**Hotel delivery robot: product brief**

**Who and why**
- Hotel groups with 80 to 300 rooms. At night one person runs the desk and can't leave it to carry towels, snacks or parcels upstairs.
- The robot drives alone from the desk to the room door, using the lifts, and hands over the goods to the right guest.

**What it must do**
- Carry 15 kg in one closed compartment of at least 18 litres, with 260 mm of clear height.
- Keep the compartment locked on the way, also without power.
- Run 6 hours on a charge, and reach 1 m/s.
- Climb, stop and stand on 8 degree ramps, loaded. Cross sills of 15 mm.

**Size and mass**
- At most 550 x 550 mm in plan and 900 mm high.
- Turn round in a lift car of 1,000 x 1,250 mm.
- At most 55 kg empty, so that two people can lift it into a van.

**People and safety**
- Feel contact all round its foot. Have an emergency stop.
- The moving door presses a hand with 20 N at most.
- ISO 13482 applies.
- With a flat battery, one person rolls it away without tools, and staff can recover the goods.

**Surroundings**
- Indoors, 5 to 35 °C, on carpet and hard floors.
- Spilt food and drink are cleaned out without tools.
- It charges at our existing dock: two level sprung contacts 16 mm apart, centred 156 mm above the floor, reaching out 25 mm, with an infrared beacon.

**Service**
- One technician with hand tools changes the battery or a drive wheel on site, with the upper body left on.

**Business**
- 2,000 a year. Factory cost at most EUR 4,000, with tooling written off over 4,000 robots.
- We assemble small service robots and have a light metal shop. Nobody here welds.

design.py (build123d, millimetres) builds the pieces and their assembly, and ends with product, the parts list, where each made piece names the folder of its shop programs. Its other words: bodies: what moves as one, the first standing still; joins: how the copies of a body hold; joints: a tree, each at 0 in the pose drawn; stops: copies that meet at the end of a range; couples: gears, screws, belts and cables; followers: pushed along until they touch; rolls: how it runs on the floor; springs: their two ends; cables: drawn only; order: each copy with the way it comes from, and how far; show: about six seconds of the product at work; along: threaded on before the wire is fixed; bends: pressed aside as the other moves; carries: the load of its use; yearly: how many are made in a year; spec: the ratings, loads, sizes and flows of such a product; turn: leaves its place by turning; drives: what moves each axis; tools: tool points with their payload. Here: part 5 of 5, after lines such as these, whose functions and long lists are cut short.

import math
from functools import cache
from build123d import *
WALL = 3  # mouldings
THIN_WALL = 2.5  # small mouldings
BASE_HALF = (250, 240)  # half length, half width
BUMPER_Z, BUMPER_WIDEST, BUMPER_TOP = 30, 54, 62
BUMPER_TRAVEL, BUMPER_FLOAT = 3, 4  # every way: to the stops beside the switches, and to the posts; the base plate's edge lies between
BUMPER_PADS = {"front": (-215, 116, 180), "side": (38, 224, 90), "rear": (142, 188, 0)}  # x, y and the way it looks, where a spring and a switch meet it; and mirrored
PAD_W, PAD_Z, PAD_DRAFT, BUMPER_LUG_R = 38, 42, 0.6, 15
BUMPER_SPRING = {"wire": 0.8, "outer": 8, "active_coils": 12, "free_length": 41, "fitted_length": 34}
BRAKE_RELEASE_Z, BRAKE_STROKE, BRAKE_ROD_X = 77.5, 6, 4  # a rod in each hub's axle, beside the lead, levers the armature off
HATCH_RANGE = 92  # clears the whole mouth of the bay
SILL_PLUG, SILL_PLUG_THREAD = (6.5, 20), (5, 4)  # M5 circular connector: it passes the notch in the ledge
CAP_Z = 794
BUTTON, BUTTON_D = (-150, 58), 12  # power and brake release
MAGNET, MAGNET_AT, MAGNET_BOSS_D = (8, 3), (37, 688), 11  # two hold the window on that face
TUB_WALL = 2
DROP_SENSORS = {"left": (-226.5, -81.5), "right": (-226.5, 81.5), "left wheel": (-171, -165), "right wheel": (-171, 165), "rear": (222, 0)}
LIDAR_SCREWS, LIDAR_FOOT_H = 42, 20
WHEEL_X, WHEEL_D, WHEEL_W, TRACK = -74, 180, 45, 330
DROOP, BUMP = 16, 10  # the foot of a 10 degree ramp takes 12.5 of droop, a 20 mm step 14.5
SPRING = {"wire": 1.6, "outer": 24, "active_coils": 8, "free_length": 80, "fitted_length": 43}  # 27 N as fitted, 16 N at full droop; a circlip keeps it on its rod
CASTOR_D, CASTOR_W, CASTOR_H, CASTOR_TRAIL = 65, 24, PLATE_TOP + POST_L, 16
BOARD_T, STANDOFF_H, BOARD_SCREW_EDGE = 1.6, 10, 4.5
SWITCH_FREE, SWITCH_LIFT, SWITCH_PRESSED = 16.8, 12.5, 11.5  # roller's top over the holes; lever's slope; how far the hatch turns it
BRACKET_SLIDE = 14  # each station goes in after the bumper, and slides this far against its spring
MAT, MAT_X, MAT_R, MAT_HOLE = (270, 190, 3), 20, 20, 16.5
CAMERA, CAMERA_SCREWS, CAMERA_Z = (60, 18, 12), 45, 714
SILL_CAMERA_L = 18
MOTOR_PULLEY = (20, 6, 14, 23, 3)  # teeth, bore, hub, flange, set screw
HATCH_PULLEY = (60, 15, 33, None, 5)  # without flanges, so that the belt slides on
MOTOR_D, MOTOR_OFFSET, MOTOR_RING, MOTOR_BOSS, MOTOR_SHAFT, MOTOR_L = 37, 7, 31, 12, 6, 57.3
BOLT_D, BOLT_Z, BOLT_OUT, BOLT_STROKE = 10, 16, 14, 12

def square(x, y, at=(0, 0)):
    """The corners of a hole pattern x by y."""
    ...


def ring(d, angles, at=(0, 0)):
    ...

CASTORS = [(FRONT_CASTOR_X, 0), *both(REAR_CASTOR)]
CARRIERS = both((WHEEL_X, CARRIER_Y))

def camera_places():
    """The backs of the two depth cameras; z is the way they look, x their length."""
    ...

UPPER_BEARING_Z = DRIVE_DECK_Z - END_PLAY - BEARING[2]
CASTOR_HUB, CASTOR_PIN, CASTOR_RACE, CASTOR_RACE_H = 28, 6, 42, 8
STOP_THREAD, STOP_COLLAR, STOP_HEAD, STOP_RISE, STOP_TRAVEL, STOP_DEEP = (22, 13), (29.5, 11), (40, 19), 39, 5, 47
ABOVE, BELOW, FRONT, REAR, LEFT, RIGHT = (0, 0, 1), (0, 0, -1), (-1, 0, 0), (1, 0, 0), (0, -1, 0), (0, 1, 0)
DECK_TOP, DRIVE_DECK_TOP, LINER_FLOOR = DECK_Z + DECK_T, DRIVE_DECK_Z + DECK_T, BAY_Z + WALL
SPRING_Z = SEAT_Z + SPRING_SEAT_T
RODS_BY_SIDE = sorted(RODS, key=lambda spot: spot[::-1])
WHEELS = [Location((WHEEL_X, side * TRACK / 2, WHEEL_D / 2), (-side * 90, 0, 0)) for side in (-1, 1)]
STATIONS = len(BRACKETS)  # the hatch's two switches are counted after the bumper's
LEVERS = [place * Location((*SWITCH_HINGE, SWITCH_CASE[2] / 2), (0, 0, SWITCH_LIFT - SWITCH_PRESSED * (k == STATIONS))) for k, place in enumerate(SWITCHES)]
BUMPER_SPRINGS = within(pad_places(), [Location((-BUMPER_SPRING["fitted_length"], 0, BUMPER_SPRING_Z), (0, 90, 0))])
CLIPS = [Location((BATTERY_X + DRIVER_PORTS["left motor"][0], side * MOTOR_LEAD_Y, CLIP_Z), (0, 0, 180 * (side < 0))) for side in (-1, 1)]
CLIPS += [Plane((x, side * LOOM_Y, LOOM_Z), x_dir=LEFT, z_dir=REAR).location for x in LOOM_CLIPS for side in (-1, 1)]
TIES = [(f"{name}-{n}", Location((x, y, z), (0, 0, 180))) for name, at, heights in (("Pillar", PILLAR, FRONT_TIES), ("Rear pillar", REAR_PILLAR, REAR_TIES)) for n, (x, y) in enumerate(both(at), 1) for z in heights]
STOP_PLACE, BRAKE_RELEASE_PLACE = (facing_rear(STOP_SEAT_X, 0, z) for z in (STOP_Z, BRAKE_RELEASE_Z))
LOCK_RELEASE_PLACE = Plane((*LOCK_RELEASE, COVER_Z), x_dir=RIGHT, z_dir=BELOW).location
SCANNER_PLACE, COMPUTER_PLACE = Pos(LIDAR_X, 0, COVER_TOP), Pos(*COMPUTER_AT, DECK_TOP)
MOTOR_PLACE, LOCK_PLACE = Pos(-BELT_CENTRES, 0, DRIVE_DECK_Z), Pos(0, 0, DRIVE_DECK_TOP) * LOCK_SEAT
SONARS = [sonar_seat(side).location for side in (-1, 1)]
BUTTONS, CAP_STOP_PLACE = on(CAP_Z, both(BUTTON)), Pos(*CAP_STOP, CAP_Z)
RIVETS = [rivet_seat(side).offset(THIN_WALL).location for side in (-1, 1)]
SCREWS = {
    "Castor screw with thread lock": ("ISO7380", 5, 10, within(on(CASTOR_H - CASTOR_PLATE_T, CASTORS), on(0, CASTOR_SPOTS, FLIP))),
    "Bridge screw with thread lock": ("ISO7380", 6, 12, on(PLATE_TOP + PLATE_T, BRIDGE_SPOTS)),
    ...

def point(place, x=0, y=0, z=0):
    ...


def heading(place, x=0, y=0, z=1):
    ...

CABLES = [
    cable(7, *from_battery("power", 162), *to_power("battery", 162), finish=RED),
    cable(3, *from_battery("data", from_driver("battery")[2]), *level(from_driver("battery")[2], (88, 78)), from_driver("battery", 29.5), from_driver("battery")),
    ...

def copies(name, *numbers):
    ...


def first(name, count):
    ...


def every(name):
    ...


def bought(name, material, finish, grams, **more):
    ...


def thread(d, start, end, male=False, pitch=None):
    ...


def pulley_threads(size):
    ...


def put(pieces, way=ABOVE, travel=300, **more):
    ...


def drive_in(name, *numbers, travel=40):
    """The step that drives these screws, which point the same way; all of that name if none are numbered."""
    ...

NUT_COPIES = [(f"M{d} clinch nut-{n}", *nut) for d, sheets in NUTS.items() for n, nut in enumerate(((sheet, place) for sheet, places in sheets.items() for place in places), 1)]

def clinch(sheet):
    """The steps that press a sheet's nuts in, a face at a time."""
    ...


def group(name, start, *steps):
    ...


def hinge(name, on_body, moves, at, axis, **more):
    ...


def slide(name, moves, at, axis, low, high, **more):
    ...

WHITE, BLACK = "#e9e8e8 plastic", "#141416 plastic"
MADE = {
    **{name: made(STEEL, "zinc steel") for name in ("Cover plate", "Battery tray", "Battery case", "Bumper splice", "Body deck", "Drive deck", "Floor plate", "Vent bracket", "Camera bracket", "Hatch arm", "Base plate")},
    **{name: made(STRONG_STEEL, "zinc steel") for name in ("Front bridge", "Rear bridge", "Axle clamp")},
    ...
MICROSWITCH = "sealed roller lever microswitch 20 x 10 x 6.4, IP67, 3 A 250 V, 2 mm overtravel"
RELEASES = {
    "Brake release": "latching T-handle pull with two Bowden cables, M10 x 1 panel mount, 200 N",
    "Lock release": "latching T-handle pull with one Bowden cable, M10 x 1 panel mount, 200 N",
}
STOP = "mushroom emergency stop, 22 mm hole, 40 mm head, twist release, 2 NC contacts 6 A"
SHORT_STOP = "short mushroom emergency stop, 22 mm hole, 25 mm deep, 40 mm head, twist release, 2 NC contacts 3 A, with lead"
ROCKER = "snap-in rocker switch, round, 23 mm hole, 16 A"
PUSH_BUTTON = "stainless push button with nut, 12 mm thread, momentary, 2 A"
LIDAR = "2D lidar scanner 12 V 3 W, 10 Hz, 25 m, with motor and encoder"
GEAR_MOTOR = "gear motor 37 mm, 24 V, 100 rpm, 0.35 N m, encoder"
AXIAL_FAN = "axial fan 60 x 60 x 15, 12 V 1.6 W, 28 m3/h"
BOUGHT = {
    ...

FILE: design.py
    "Magnet": {"bought": f"MAGNET {MAGNET[0]}x{MAGNET[1]}"},
    "Snap rivet": bought("nylon snap rivet for a 4 mm hole, 6 mm grip", "pa6", "black plastic", 0.15, flexible=True),
    "Cable clip": bought("self-adhesive nylon clip for a 6 mm cable", "pa6", "black plastic", 0.8),
    "Microswitch": bought(MICROSWITCH, "pbt", "black plastic", 1.6),
    "Switch lever": bought(MICROSWITCH, "stainless steel 301", "stainless steel", 0.25),
    "Drop sensor": bought("infrared drop sensor 5 V, 300 mm", "ABS", "black plastic", 4),
    "Emergency stop body": bought(STOP, "pa6", "black plastic", 14, threads=[thread(STOP_THREAD[0], (0, 0, -STOP_THREAD[1]), (0, 0, -0.5), True, 1.5)]),
    "Emergency stop button": bought(STOP, "pa6", "#d8302c plastic", 14),
    "Emergency stop nut": bought(STOP, "pa6", "grey plastic", 4, threads=[thread(STOP_THREAD[0], (0, 0, -THIN_WALL - 6), (0, 0, -THIN_WALL), False, 1.5)]),
    "Emergency stop contacts": bought(STOP, "pa6", "grey plastic", 28),
    "Cap stop body": bought(SHORT_STOP, "pa6", "black plastic", 26, threads=[thread(STOP_THREAD[0], (0, 0, -STOP_THREAD[1]), (0, 0, -0.5), True, 1.5)]),
    "Cap stop button": bought(SHORT_STOP, "pa6", "#d8302c plastic", 14),
    "Cap stop nut": bought(SHORT_STOP, "pa6", "grey plastic", 4, threads=[thread(STOP_THREAD[0], (0, 0, -THIN_WALL - 6), (0, 0, -THIN_WALL), False, 1.5)]),
    "Main switch": bought(ROCKER, "pa6", "black plastic", 6),
    "Main switch rocker": bought(ROCKER, "pc", "black plastic", 2.5),
    "Battery": bought("LiFePO4 battery pack 25.6 V 18 Ah, 40 A, with protection board, thermistor and charge gauge on CAN", "ABS", "#23508c plastic", 3900),
    "Wheel driver": bought("two-axis servo driver for hub motors, 24 V, 2 x 15 A, 30 A peak, CAN, stop input, separate 24 V input for its logic and two brake outputs", "aluminium", "black paint", 450),
    "Standoff": bought("hexagon standoff M3 x 10, male-female, 5.5 across flats, brass", "brass", "brass", 2, threads=[thread(3, (0, 0, 0), (0, 0, -6), True), thread(3, (0, 0, STANDOFF_H), (0, 0, STANDOFF_H - 6))]),
    "Grommet": bought("nylon snap-in bushing for a 20 mm hole, bore 17, 3 mm panel", "pa6", "black plastic", 0.9, flexible=True),
    "Lidar base": bought(LIDAR, "aluminium", "#1a1a1c paint", 120, threads=[thread(3, (x, y, 0), (x, y, 6)) for x, y in square(LIDAR_SCREWS, LIDAR_SCREWS)]),
    "Lidar head": bought(LIDAR, "pc", "#0c0c10 plastic", 70),
    "Computer": bought("fanless navigation computer 12 V 15 W, with Wi-Fi, 4G and audio amplifier", "aluminium", "dark grey paint", 750),
    "Fan frame": bought(AXIAL_FAN, "pbt", "black plastic", 25),
    "Fan rotor": bought(AXIAL_FAN, "pbt", "dark grey plastic", 17),
    "Loudspeaker": bought("square-framed loudspeaker 52 mm, 4 ohm, 5 W", "steel", "blackened steel", 105),
    "Bearing outer ring": {"bought": "BEARING 6001"},
    "Bearing inner ring": {"bought": "BEARING 6001"},
    "Circlip": bought("shaft circlip DIN 471 12 x 1, groove 11.5 x 1.1", "spring steel", "blackened steel", 0.5),
    "Hatch motor": bought(GEAR_MOTOR, "steel", "zinc steel", 170, threads=[thread(3, (x, y, 0), (x, y, -3)) for x, y in ring(MOTOR_RING, range(30, 360, 60), (0, -MOTOR_OFFSET))]),
    "Hatch motor shaft": bought(GEAR_MOTOR, "steel", "steel", 7),
    "Motor pulley": bought("timing pulley HTD 3M, 20 teeth, 9 mm belt, bore 6", "aluminium 6061", "aluminium", 11, threads=pulley_threads(MOTOR_PULLEY)),
    "Hatch pulley": bought("timing pulley HTD 3M, 60 teeth, 9 mm belt, bore 15, without flanges", "aluminium 6061", "aluminium", 90, threads=pulley_threads(HATCH_PULLEY)),
    "Motor pulley set screw with thread lock": {"bought": "ISO4026 M3x3"},
    "Hatch pulley set screw with thread lock": {"bought": "ISO4026 M5x8"},
    "Belt": bought("timing belt HTD 3M, 3 mm pitch, 9 wide, endless, 300 long, 100 teeth", "rubber", "black rubber", 6, flexible=True),
    "Aerial": bought("self-adhesive aerial for Wi-Fi and 4G, 70 x 15", "PET", "black plastic", 2),
    "Depth camera": bought("infrared depth camera, USB, 5 V 2 W", "aluminium", "black paint", 30, threads=[thread(3, (side * CAMERA_SCREWS / 2, 0, 0), (side * CAMERA_SCREWS / 2, 0, 5)) for side in (-1, 1)]),
    "Ultrasonic sensor": bought("ultrasonic sensor 5 V, 40 kHz, snap-in for an 18 mm hole", "ABS", WHITE, 10),
    "Sill camera": bought("barrel camera 8 mm, USB on an M5 socket, 5 V 0.5 W", "stainless steel", "stainless steel", 4, threads=[thread(SILL_PLUG_THREAD[0], (0, 0, -SILL_CAMERA_L), (0, 0, -SILL_CAMERA_L - SILL_PLUG_THREAD[1]), True, 0.5)]),
    "Sill camera plug": bought("M5 circular connector IEC 61076-2-105, 4 poles, moulded on a USB lead", "brass", "nickel", 2, threads=[thread(SILL_PLUG_THREAD[0], (0, 0, 0), (0, 0, -SILL_PLUG_THREAD[1] - 1), False, 0.5)]),
    "Push button": bought(PUSH_BUTTON, "stainless steel 304", "blackened steel", 6, threads=[thread(BUTTON_D, (0, 0, 0), (0, 0, -12), True, 0.75)]),
    "Button nut": bought(PUSH_BUTTON, "brass", "nickel", 1.1, threads=[thread(BUTTON_D, (0, 0, -WALL), (0, 0, -WALL - 3), False, 0.75)]),
    "Touch screen": bought("10.1 inch touch screen module, panel 229.5 x 149.1, with cover glass 240 x 162, 12 V 5 W", "glass", "#08080a plastic", 420),
    **{name: {"bought": f"{standard} {'M' * (standard != 'TAPPING')}{d}x{length}"} for name, (standard, d, length, _) in SCREWS.items()},
}

BUMPER_SWING_X = -400  # as its springs share a blow on the tail's flank
BUMPER_SWING = round(math.degrees(BUMPER_TRAVEL / (BUMPER_PADS["side"][0] + PAD_W / 2 - BUMPER_SWING_X)), 3)
SIDES, CASTOR_NAMES = ("left", "right"), ("front", "left", "right")
LEVER_NAMES = (*(f"{pad} {side} bumper switch" for pad in BUMPER_PADS for side in SIDES), "hatch shut switch", "hatch open switch")


def carrier_steps(n):
    """Builds carrier 1 (left) or 2 (right) with its wheel."""
    rods = (2 * n - 1, 2 * n)
    return group(
        f"{SIDES[n - 1]} drive", f"Wheel carrier-{n}",
        put(copies("Bush", *rods), ABOVE, 60), put(copies("Bush circlip", *rods), BELOW, 20), put(copies("Bush circlip", *(k + 4 for k in rods)), ABOVE, 20),
        put([*(f"{name}-{n}" for name in ("Wheel motor stator", "Wheel motor rotor", "Wheel brake magnet", "Wheel brake disc", "Wheel brake release rod", "Tyre")), *copies("Wheel bearing", *rods)], BELOW, 130),
        put(f"Axle clamp-{n}", BELOW, 100), drive_in("Clamp screw with thread lock", *range(4 * n - 3, 4 * n + 1), travel=100),
    )


def castor_steps(n):
    return [put([f"Castor plate-{n}", f"Castor fork-{n}", f"Castor wheel-{n}"], BELOW, 60), drive_in("Castor screw with thread lock", *range(4 * n - 3, 4 * n + 1), travel=100)]


def release_steps(name, place):
    return [put([f"{name} guide-1", f"{name} handle-1"], heading(place), 70), put(f"{name} nut-1", heading(place, z=-1), 40)]


def spring_steps(n):
    """The seat starts on the rod before the spring bears; a thumb presses it down, and the circlip holds it there."""
    return [put(f"Suspension spring-{n}"), put(f"Spring seat-{n + 4}"), put(f"Circlip-{n + 1}", ABOVE, 20)]


def station_steps(n):
    """Comes down behind its pad with the spring slack, and slides up to it."""
    way = heading(BUMPER_SPRINGS[n - 1])
    return [
        group(f"bumper station {n}", f"Bumper bracket-{n}", *clinch(f"Bumper bracket-{n}"), put(f"Spring guide stud-{n}", heading(BUMPER_SPRINGS[n - 1], z=-1), 40), *switch_steps(n, way), put(f"Bumper spring-{n}", way, 60)),
        {"put": [f"@bumper station {n}"], "path": [heading(BUMPER_SPRINGS[n - 1], z=-BRACKET_SLIDE), [0, 0, 200]]},
        drive_in("Bracket screw with thread lock", 2 * n - 1, 2 * n, travel=60),
    ]


def switch_steps(n, way=ABOVE):
    return [put([f"Microswitch-{n}", f"Switch lever-{n}"], way, 50), drive_in("Switch screw", 2 * n - 1, 2 * n)]


ORDER = [
    {"put": ["Base plate-1"]}, *clinch("Base plate-1"),
    group("front castor", "Front bridge-1", *clinch("Front bridge-1"), *castor_steps(1)), put("@front castor", ABOVE, 60),
    drive_in("Bridge screw with thread lock", travel=110),
    put(first("Skid", 3), BELOW, 20), drive_in("Skid screw with thread lock"),
    put(first("Rod seat", 2)), drive_in("Rod seat screw with thread lock", travel=110),
    put(first("Guide rod", 4)), put(first("Pillar", 2)), put(copies("Post", 11, 12, 13, 14)), drive_in("Base plate screw with thread lock", travel=60),
    group("rear castors", "Rear bridge-1", *clinch("Rear bridge-1"), *castor_steps(2), *castor_steps(3)), put("@rear castors", ABOVE, 200),
    drive_in("Post head screw with thread lock", 9, 10, travel=110), put(first("Pillar stud with thread lock", 2), ABOVE, 110), put(first("Rear pillar", 2), ABOVE, 100),
    put(first("Standoff", 6), ABOVE, 100), put("Power board-1", ABOVE, 100), drive_in("Board screw", *range(1, 7), travel=100),
    put(first("Stop washer", 4)),
    carrier_steps(1), put("@left drive"), carrier_steps(2), put("@right drive"),
    put(first("Spring seat", 4)), put(copies("Stop washer", 5, 6, 7, 8)), *[step for n in range(1, 5) for step in spring_steps(n)],
    put(first("Bumper post", 4)), drive_in("Bumper post screw with thread lock", travel=60),
    put(first("Drop sensor", len(DROP_SENSORS))), drive_in("Drop sensor screw", travel=160),
    group("bumper ring", first("Bumper splice", 2), put(["Left bumper-1", "Right bumper-1"], ABOVE, 60), drive_in("Splice screw with nylon patch")),
    put(first("Lower bumper washer", 4)), put("@bumper ring"), put(first("Bumper washer", 4)), drive_in("Bumper screw with nylon patch", travel=160),
    *[step for n in range(1, STATIONS + 1) for step in station_steps(n)],
    {"put": first("Cable tie", len(TIES)), "in_place": "tied"},

    group("case", "Battery case-1", *clinch("Battery case-1"), put("Battery pad-2", BELOW, 110), put("Cable clip-1", LEFT, 40), put("Cable clip-2", RIGHT, 40)), put("@case"), drive_in("Battery case screw with thread lock", travel=160),
    put("Wheel driver-1"), drive_in("Driver screw with thread lock", travel=60),
    group("tray", "Battery tray-1", put("Battery pad-1", ABOVE, 40), put("Battery-1", ABOVE, 40)),
    group(
        "cover", "Cover plate-1", *clinch("Cover plate-1"), put(copies("Grommet", 1, 2, 13), ABOVE, 20), put(copies("Cable clip", 3, 4, 5, 6), BELOW, 20),
        put(["Lidar base-1", "Lidar head-1"], ABOVE, 20), drive_in("Scanner screw with thread lock"), put(first("Post", 4), ABOVE, 60), drive_in("Post foot screw with thread lock", 1, 2, 3, 4),
        *[put([f"Buffer plate-{n}", f"Buffer-{n}"], BELOW, 20) for n in (1, 2)], *release_steps("Lock release", LOCK_RELEASE_PLACE),
    ),
    put("@cover"), drive_in("Cover plate screw with thread lock", travel=70),
    put("@tray", BELOW, 160), drive_in("Tray screw with thread lock", travel=60),
    put(first("Buffer lock nut", 2), ABOVE, 70),  # the buffers are set first, while the battery and 10 kg laid across the front posts hold all three castors down on one flat plate
    put("Base top-1"), drive_in("Base top screw", travel=70),
    put("Left skirt-1", LEFT), put("Right skirt-1", RIGHT), *[drive_in("Skirt screw", n, n + 1) for n in range(1, 9, 2)],
    group(
        "rear panel", "Rear panel-1",
        put(["Emergency stop body-1", "Emergency stop button-1"], REAR, 60), put("Emergency stop nut-1", FRONT, 30), *release_steps("Brake release", BRAKE_RELEASE_PLACE), put("Emergency stop contacts-1", FRONT, 30),
        put(["Main switch-1", "Main switch rocker-1"], REAR, 50), put("Dock receiver-1", REAR, 50), put(first("Charging bar", 2), REAR, 30), drive_in("Charging bar screw", travel=90), drive_in("Terminal screw", travel=90),
    ),
    put("@rear panel", REAR, 120), drive_in("Rear panel screw"),
    group(
        "body deck", "Body deck-1", *clinch("Body deck-1"), put(copies("Grommet", 3, 4, 14, 15), ABOVE, 20),
        put(first("Lower upright", 4), ABOVE, 20), drive_in("Upright foot screw with thread lock", 1, 2, 3, 4), put("Body rim-1", BELOW, 40), drive_in("Rim screw"),
    ),
    put("@body deck"), drive_in("Post head screw with thread lock", 1, 2, 3, 4, travel=170),
    put("Computer-1"), drive_in("Computer screw", travel=170),
    put(copies("Standoff", *range(7, 13))), put("Control board-1"), drive_in("Board screw", *range(7, 13), travel=170),
    group("vent", "Vent bracket-1", *clinch("Vent bracket-1")), put("@vent"), drive_in("Vent bracket screw", travel=170),
    put(["Fan frame-1", "Fan rotor-1"], REAR, 80), drive_in("Fan screw", travel=80), put("Loudspeaker-1", REAR, 100), drive_in("Loudspeaker screw", travel=80),
    group(
        "bearing unit", "Bearing housing-1",
        put(["Bearing outer ring-1", "Bearing inner ring-1"], ABOVE, 40), put(["Bearing spacer-1", "Inner spacer-1"], ABOVE, 40), put(["Bearing outer ring-2", "Bearing inner ring-2"], ABOVE, 40),
    ),
    group("spindle", "Spindle-1", put("Hatch pulley-1", BELOW, 70), put("Hatch pulley set screw with thread lock-1", REAR, 40), put("Hatch pulley set screw with thread lock-2", RIGHT, 40)),
    group(
        "hatch drive", "Drive deck-1", put(copies("Grommet", 5, 6, 11, 12), ABOVE, 20),
        put("@bearing unit", BELOW, 20), drive_in("Housing screw with thread lock"), put("@spindle", ABOVE, 60), put("Circlip-1", BELOW, 20),
        put(["Hatch motor-1", "Hatch motor shaft-1"], BELOW, 70), put(first("Gear motor washer", 4), ABOVE, 60), drive_in("Gear motor screw with thread lock", travel=60),
        put("Motor pulley-1", ABOVE, 50), put("Motor pulley set screw with thread lock-1", REAR, 20), put("Motor pulley set screw with thread lock-2", RIGHT, 20),
        {"put": ["Belt-1"], "in_place": "wound"},  # an endless belt, laid round the motor's pulley and slid down the other, which has no flanges
        put(["Hatch lock-1", "Hatch lock bolt-1"], ABOVE, 50), drive_in("Lock screw with thread lock"), put("Gutter-1", BELOW, 80), drive_in("Gutter screw", travel=80),
        *switch_steps(STATIONS + 1), *switch_steps(STATIONS + 2), put(copies("Post", *range(5, 11)), ABOVE, 60), drive_in("Post foot screw with thread lock", *range(5, 11), travel=90),
    ),
    put("@hatch drive"), drive_in("Upright head screw with thread lock", 1, 2, 3, 4, travel=70),
    {"put": ["Drain hose-1"], "in_place": "threaded"}, {"put": ["Hose tie-1"], "in_place": "tied"},
    group("hatch", "Hatch-1", put(first("Slider", 2), ABOVE, 20), put("Edge strip-1", FRONT, 20), put("Hatch arm-1", FRONT, 60), drive_in("Hatch screw", travel=220)),
    put("@hatch"), drive_in("Arm screw with thread lock", travel=380),
    group(
        "bay", "Floor plate-1", *clinch("Floor plate-1"), put(first("Shell stud", 2), BELOW, 20), put(copies("Grommet", 7, 8), ABOVE, 20),
        put("Bay liner-1", ABOVE, 20), drive_in("Liner screw"), *[{"put": [name], "path": [[0, 0, 15], [320, 0, 0]]} for name in ("Spill tray-1", "Bay mat-1")], put(first("Aerial", 2), FRONT, 70),
        put(first("Upper upright", 4), ABOVE, 340), drive_in("Upright foot screw with thread lock", 5, 6, 7, 8),
    ),
    {"put": ["@bay"], "path": [[0, 0, 3.5], [-450, 0, 0]]}, drive_in("Post head screw with thread lock", 5, 6, 7, 8, travel=360),
    group("cameras", "Camera bracket-1", *[step for n, place in enumerate(camera_places(), 1) for step in (put(f"Depth camera-{n}", heading(place), 40), drive_in("Camera screw", 2 * n - 1, 2 * n, travel=60))]),
    group("top", "Top plate-1", *clinch("Top plate-1"), put(copies("Grommet", 9, 10), ABOVE, 20), put("@cameras", BELOW, 20), drive_in("Camera bracket screw", travel=20)),
    put("@top"), drive_in("Upright head screw with thread lock", 5, 6, 7, 8),
    *[step for n, (name, side) in enumerate((("Left", -1), ("Right", 1)), 1) for step in (
        group(f"{name} side", f"{name} shell-1", put(f"Ultrasonic sensor-{n}", heading(SONARS[n - 1]), 60)),
        {"put": [f"@{name} side"], "path": [[0, 0, 5], [0, side * 300, 0]]},
    )],
    drive_in("Shell screw"), group("window", "Camera window-1", put(first("Magnet", 2), REAR, 20)), put("@window", FRONT, 80),
    group("sill", "Sill-1", put("Sill camera-1", ABOVE, 30), put("Sill camera plug-1", BELOW, 30)), put("@sill", ABOVE, 400), *[put(f"Snap rivet-{n}", heading(place), 400) for n, place in enumerate(RIVETS, 1)],
    put("Lip-1", ABOVE, 50), drive_in("Lip screw"), put("Light band-1", ABOVE, 50), put("Light board-1", ABOVE, 50), drive_in("Light board screw"),
    group("cap", "Top cap-1", put(first("Push button", 2), ABOVE, 40), put(first("Button nut", 2), BELOW, 40), put(["Cap stop body-1", "Cap stop button-1"], ABOVE, 40), put("Cap stop nut-1", BELOW, 40), put("Touch screen-1", ABOVE, 40)),
    put("@cap", ABOVE, 60), drive_in("Cap screw", travel=60),
]

product = {
    "name": "Hotel delivery robot",
    "yearly": 2000,
    "pieces": {**{name: {"folder": name.lower().replace(" ", "_"), **piece} for name, piece in MADE.items()}, **BOUGHT},
    "bodies": {
        "frame": [],
        **{f"{side} carrier": [
            f"Wheel carrier-{n}", f"Axle clamp-{n}", f"Wheel motor stator-{n}", f"Wheel brake magnet-{n}", *copies("Clamp screw with thread lock", *range(4 * n - 3, 4 * n + 1)),
            *copies("Bush", 2 * n - 1, 2 * n), *copies("Bush circlip", 2 * n - 1, 2 * n, 2 * n + 3, 2 * n + 4), *copies("Spring seat", 2 * n - 1, 2 * n),
        ] for n, side in enumerate(SIDES, 1)},
        **{f"{side} wheel": [f"Wheel motor rotor-{n}", f"Wheel brake disc-{n}", f"Tyre-{n}", *copies("Wheel bearing", 2 * n - 1, 2 * n)] for n, side in enumerate(SIDES, 1)},
        **{f"{name} castor fork": [f"Castor fork-{n}"] for n, name in enumerate(CASTOR_NAMES, 1)},
        **{f"{name} castor wheel": [f"Castor wheel-{n}"] for n, name in enumerate(CASTOR_NAMES, 1)},
        "hatch": ["Hatch-1", "Hatch arm-1", "Edge strip-1", "Spindle-1", "Inner spacer-1", "Circlip-1", "Hatch pulley-1", *first("Slider", 2), *first("Bearing inner ring", 2), *first("Hatch pulley set screw with thread lock", 2), *every("Hatch screw"), *every("Arm screw with thread lock")],
        "hatch motor": ["Hatch motor shaft-1", "Motor pulley-1", *first("Motor pulley set screw with thread lock", 2)],
        "hatch lock": ["Hatch lock bolt-1"],
        "bumper": ["Left bumper-1", "Right bumper-1", *first("Bumper splice", 2), *every("Splice screw with nylon patch")],
        **{name.lower(): [f"{name} handle-1"] for name in RELEASES},
        **{f"{side} brake rod": [f"Wheel brake release rod-{n}"] for n, side in enumerate(SIDES, 1)},
        "lidar head": ["Lidar head-1"],
        "stop button": ["Emergency stop button-1"],
        "cap stop button": ["Cap stop button-1"],
        **{name: [f"Switch lever-{n}"] for n, name in enumerate(LEVER_NAMES, 1)},
    },
    "joins": [
        *[[f"Bush circlip-{n}", f"Bush-{(n - 1) % 4 + 1}", "snap"] for n in range(1, 9)],
        *[[f"Grommet-{2 * k + n}", f"{plate}-1", "snap"] for k, plate in enumerate(("Cover plate", "Body deck", "Drive deck", "Floor plate", "Top plate", "Drive deck")) for n in (1, 2)],
        ["Grommet-13", "Cover plate-1", "snap"], ["Grommet-14", "Body deck-1", "snap"], ["Grommet-15", "Body deck-1", "snap"],
        *[[f"Circlip-{n + 1}", f"Guide rod-{n}", "snap"] for n in range(1, 5)],
        *[[f"Cable tie-{n}", pillar, "tie"] for n, (pillar, _) in enumerate(TIES, 1)],
        *[[f"Cable clip-{n}", "Cover plate-1", "glue"] for n in range(3, len(CLIPS) + 1)],
        ["Drain hose-1", "Gutter-1", "press"], ["Hose tie-1", "Drain hose-1", "tie"],
        *[[f"Stop washer-{n}", f"Guide rod-{(n - 1) % 4 + 1}", "press"] for n in range(1, 9)],  # rubber, stretched on
        *[[name, sheet, "press"] for name, sheet, _ in NUT_COPIES],  # the sheet flows into their undercuts
        *[[f"Spring guide stud-{n}", f"Bumper bracket-{n}", "press"] for n in range(1, STATIONS + 1)],  # clinched, with a ribbed head sunk in the sheet
        *[[f"Shell stud-{n}", "Floor plate-1", "press"] for n in (1, 2)],  # likewise
        *[[f"Bearing inner ring-{n}", "Spindle-1", "press"] for n in (1, 2)],
        *[[f"Slider-{n}", "Hatch-1", "stake"] for n in (1, 2)],
        *[[f"{name}-{n}", holder, "glue"] for name, holder in (("Aerial", "Bay liner-1"), ("Cable clip", "Battery case-1"), ("Magnet", "Camera window-1")) for n in (1, 2)],
        *[[f"Magnet-{n}", "Camera bracket-1", "magnet"] for n in (1, 2)],
        ["Battery pad-1", "Battery tray-1", "glue"], ["Battery pad-2", "Battery case-1", "glue"],
        ["Main switch-1", "Rear panel-1", "snap"], ["Dock receiver-1", "Rear panel-1", "snap"], ["Circlip-1", "Spindle-1", "snap"],
        ["Edge strip-1", "Hatch-1", "glue"], ["Spill tray-1", "Bay liner-1", "rests"], ["Bay mat-1", "Spill tray-1", "rests"],
        ["Ultrasonic sensor-1", "Left shell-1", "snap"], ["Ultrasonic sensor-2", "Right shell-1", "snap"],
        ["Snap rivet-1", "Left shell-1", "snap"], ["Snap rivet-2", "Right shell-1", "snap"], ["Sill camera-1", "Sill-1", "glue"],
        ["Touch screen-1", "Top cap-1", "glue"],  # a frame of thin adhesive tape, which is not drawn
    ],
    "joints": [
        *[slide(f"{side} suspension", f"{side} carrier", (*spot, WHEEL_D / 2), ABOVE, -DROOP, BUMP) for side, spot in zip(SIDES, CARRIERS)],
        *[hinge(f"{side} wheel", f"{side} carrier", f"{side} wheel", point(place), LEFT) for side, place in zip(SIDES, WHEELS)],
        *[hinge(f"{name} castor swivel", "frame", f"{name} castor fork", (*spot, CASTOR_H - CASTOR_RACE_H), ABOVE) for name, spot in zip(CASTOR_NAMES, CASTORS)],
        *[hinge(f"{name} castor wheel", f"{name} castor fork", f"{name} castor wheel", (x + CASTOR_TRAIL, y, CASTOR_D / 2), LEFT) for name, (x, y) in zip(CASTOR_NAMES, CASTORS)],
        hinge("hatch", "frame", "hatch", (0, 0, UPPER_BEARING_Z), ABOVE, range=[0, HATCH_RANGE], after={"hatch lock": BOLT_STROKE}),
        slide("hatch lock", "hatch lock", point(LOCK_PLACE, z=BOLT_Z), heading(LOCK_PLACE, -1, 0, 0), 0, BOLT_STROKE),
        hinge("hatch motor", "frame", "hatch motor", point(MOTOR_PLACE), ABOVE),
        {  # it floats every way; a blow on a flank swings it about a point ahead of the nose
            "name": "bumper", "type": "turn-slide", "on": "frame", "moves": "bumper", "at": [BUMPER_SWING_X, 0, BUMPER_TOP], "axis": list(REAR), "about": list(ABOVE),
            "range": {"slide": [-BUMPER_TRAVEL, BUMPER_TRAVEL], "turn": [-BUMPER_SWING, BUMPER_SWING]},
        },
        slide("brake release", "brake release", point(BRAKE_RELEASE_PLACE), REAR, 0, BRAKE_STROKE, holds_by=["Brake release handle-1", "Brake release guide-1"]),
        *[{**slide(f"{side} brake rod", f"{side} brake rod", point(place, BRAKE_ROD_X), heading(place, z=-1), 0, BRAKE_STROKE), "on": f"{side} carrier"} for side, place in zip(SIDES, WHEELS)],
        slide("lock release", "lock release", point(LOCK_RELEASE_PLACE), BELOW, 0, BOLT_STROKE, holds_by=["Lock release handle-1", "Lock release guide-1"]),  # it draws the bolt, but the bolt does not move it
        hinge("lidar", "frame", "lidar head", point(SCANNER_PLACE, z=LIDAR_FOOT_H), ABOVE),
        slide("stop button", "stop button", point(STOP_PLACE, z=STOP_COLLAR[1]), FRONT, 0, STOP_TRAVEL, holds_by=["Emergency stop button-1", "Emergency stop body-1"]),
        slide("cap stop button", "cap stop button", point(CAP_STOP_PLACE, z=STOP_COLLAR[1]), BELOW, 0, STOP_TRAVEL, holds_by=["Cap stop button-1", "Cap stop body-1"]),
        *[hinge(name, "frame", name, point(place), heading(place, z=-1), range=[-SWITCH_PRESSED * (k == STATIONS), SWITCH_LIFT - SWITCH_PRESSED * (k == STATIONS)]) for k, (name, place) in enumerate(zip(LEVER_NAMES, LEVERS))],
    ],
    "stops": [
        *[stop for n, side in enumerate(SIDES, 1) for stop in (
            {"joint": f"{side} suspension", "at": -DROOP, "between": [f"Bush-{2 * n}", f"Stop washer-{2 * n}"]},
            {"joint": f"{side} suspension", "at": BUMP, "between": [f"Spring seat-{2 * n}", f"Stop washer-{2 * n + 4}"]},
        )],
        {"joint": "hatch", "at": 0, "between": ["Hatch arm-1", "Post-9"]}, {"joint": "hatch", "at": HATCH_RANGE, "between": ["Hatch arm-1", "Post-10"]},
        *[{"joint": "bumper.slide", "at": end, "between": ["Left bumper-1", f"Bumper bracket-{n}"]} for end, n in ((-BUMPER_TRAVEL, 5), (BUMPER_TRAVEL, 1))],
    ],
    "couples": [
        {"follows": "hatch motor", "drive": "hatch", "between": ["Motor pulley-1", "Hatch pulley-1"], "belt": "Belt-1"},
        *[{"follows": f"{side} brake rod", "drive": "brake release", "ratio": 1, "cable": True} for side in SIDES],
    ],
    "followers": [{"joint": name, "between": [f"Switch lever-{n}", ("Right bumper-1", "Left bumper-1")[n % 2] if n <= STATIONS else "Hatch arm-1"], "toward": -1} for n, name in enumerate(LEVER_NAMES, 1)],
    "bends": [[f"Buffer-{n}", f"Wheel carrier-{n}"] for n in (1, 2)],
    "springs": [
        *[{"copy": f"Suspension spring-{k + 1}", "from": [f"{SIDES[k // 2]} carrier", [x, y, SPRING_Z]], "to": ["frame", [x, y, SPRING_Z + SPRING["fitted_length"]]]} for k, (x, y) in enumerate(RODS_BY_SIDE)],
        *[{"copy": f"Bumper spring-{n}", "from": ["frame", point(place)], "to": ["bumper", point(place, z=BUMPER_SPRING["fitted_length"])]} for n, place in enumerate(BUMPER_SPRINGS, 1)],
    ],
    "drives": [
        *[{"joint": f"{side} wheel", "by": [f"Wheel motor stator-{n}", f"Wheel motor rotor-{n}"], "rated": 5, "peak": 15, "speed": 764, "brake": True} for n, side in enumerate(SIDES, 1)],
        {"joint": "hatch", "by": ["Hatch motor-1", "Hatch motor shaft-1"], "rated": 1, "peak": 2.3, "speed": 45},
        {"joint": "hatch lock", "by": ["Hatch lock-1", "Hatch lock bolt-1"], "rated": 3, "peak": 4, "speed": 100},
        {"joint": "lidar", "by": ["Lidar base-1", "Lidar head-1"], "rated": 0.005, "peak": 0.01, "speed": 3600},  # its own motor
    ],
    "rolls": {
        "along": list(FRONT),
        "wheels": [*[[f"{side} wheel", f"Tyre-{n}"] for n, side in enumerate(SIDES, 1)], *[[f"{name} castor wheel", f"Castor wheel-{n}"] for n, name in enumerate(CASTOR_NAMES, 1)]],
    },
    "tools": [{"on": "Bay mat-1", "at": [MAT_X, 0, LINER_FLOOR + TUB_WALL + MAT[2]], "payload_kg": 15}],
    "carries": [{"on": ["Bay mat-1"], "newtons": 150}],
    "cables": CABLES,
    "order": ORDER,
    "show": [
        {"move": {"roll": 500, "lidar": 1440}, "seconds": 1.8},
        {"light": True, "seconds": 0.3},
        {"move": {"hatch lock": BOLT_STROKE}, "seconds": 0.2},
        {"move": {"hatch": HATCH_RANGE}, "seconds": 2.1},
        {"move": {"hatch": 0}, "seconds": 2.1},
        {"move": {"hatch lock": 0}, "seconds": 0.2},
        {"move": {"roll": 0, "lidar": 2880}, "seconds": 1.7},
    ],
    "spec": {
        "size": [2 * BASE_HALF[0], 2 * BASE_HALF[1], CAP_Z + STOP_RISE],
        "grams": 50000,
        "volts": 25.6,
        "watts": 70,
        "run_hours": 6,
    },
}
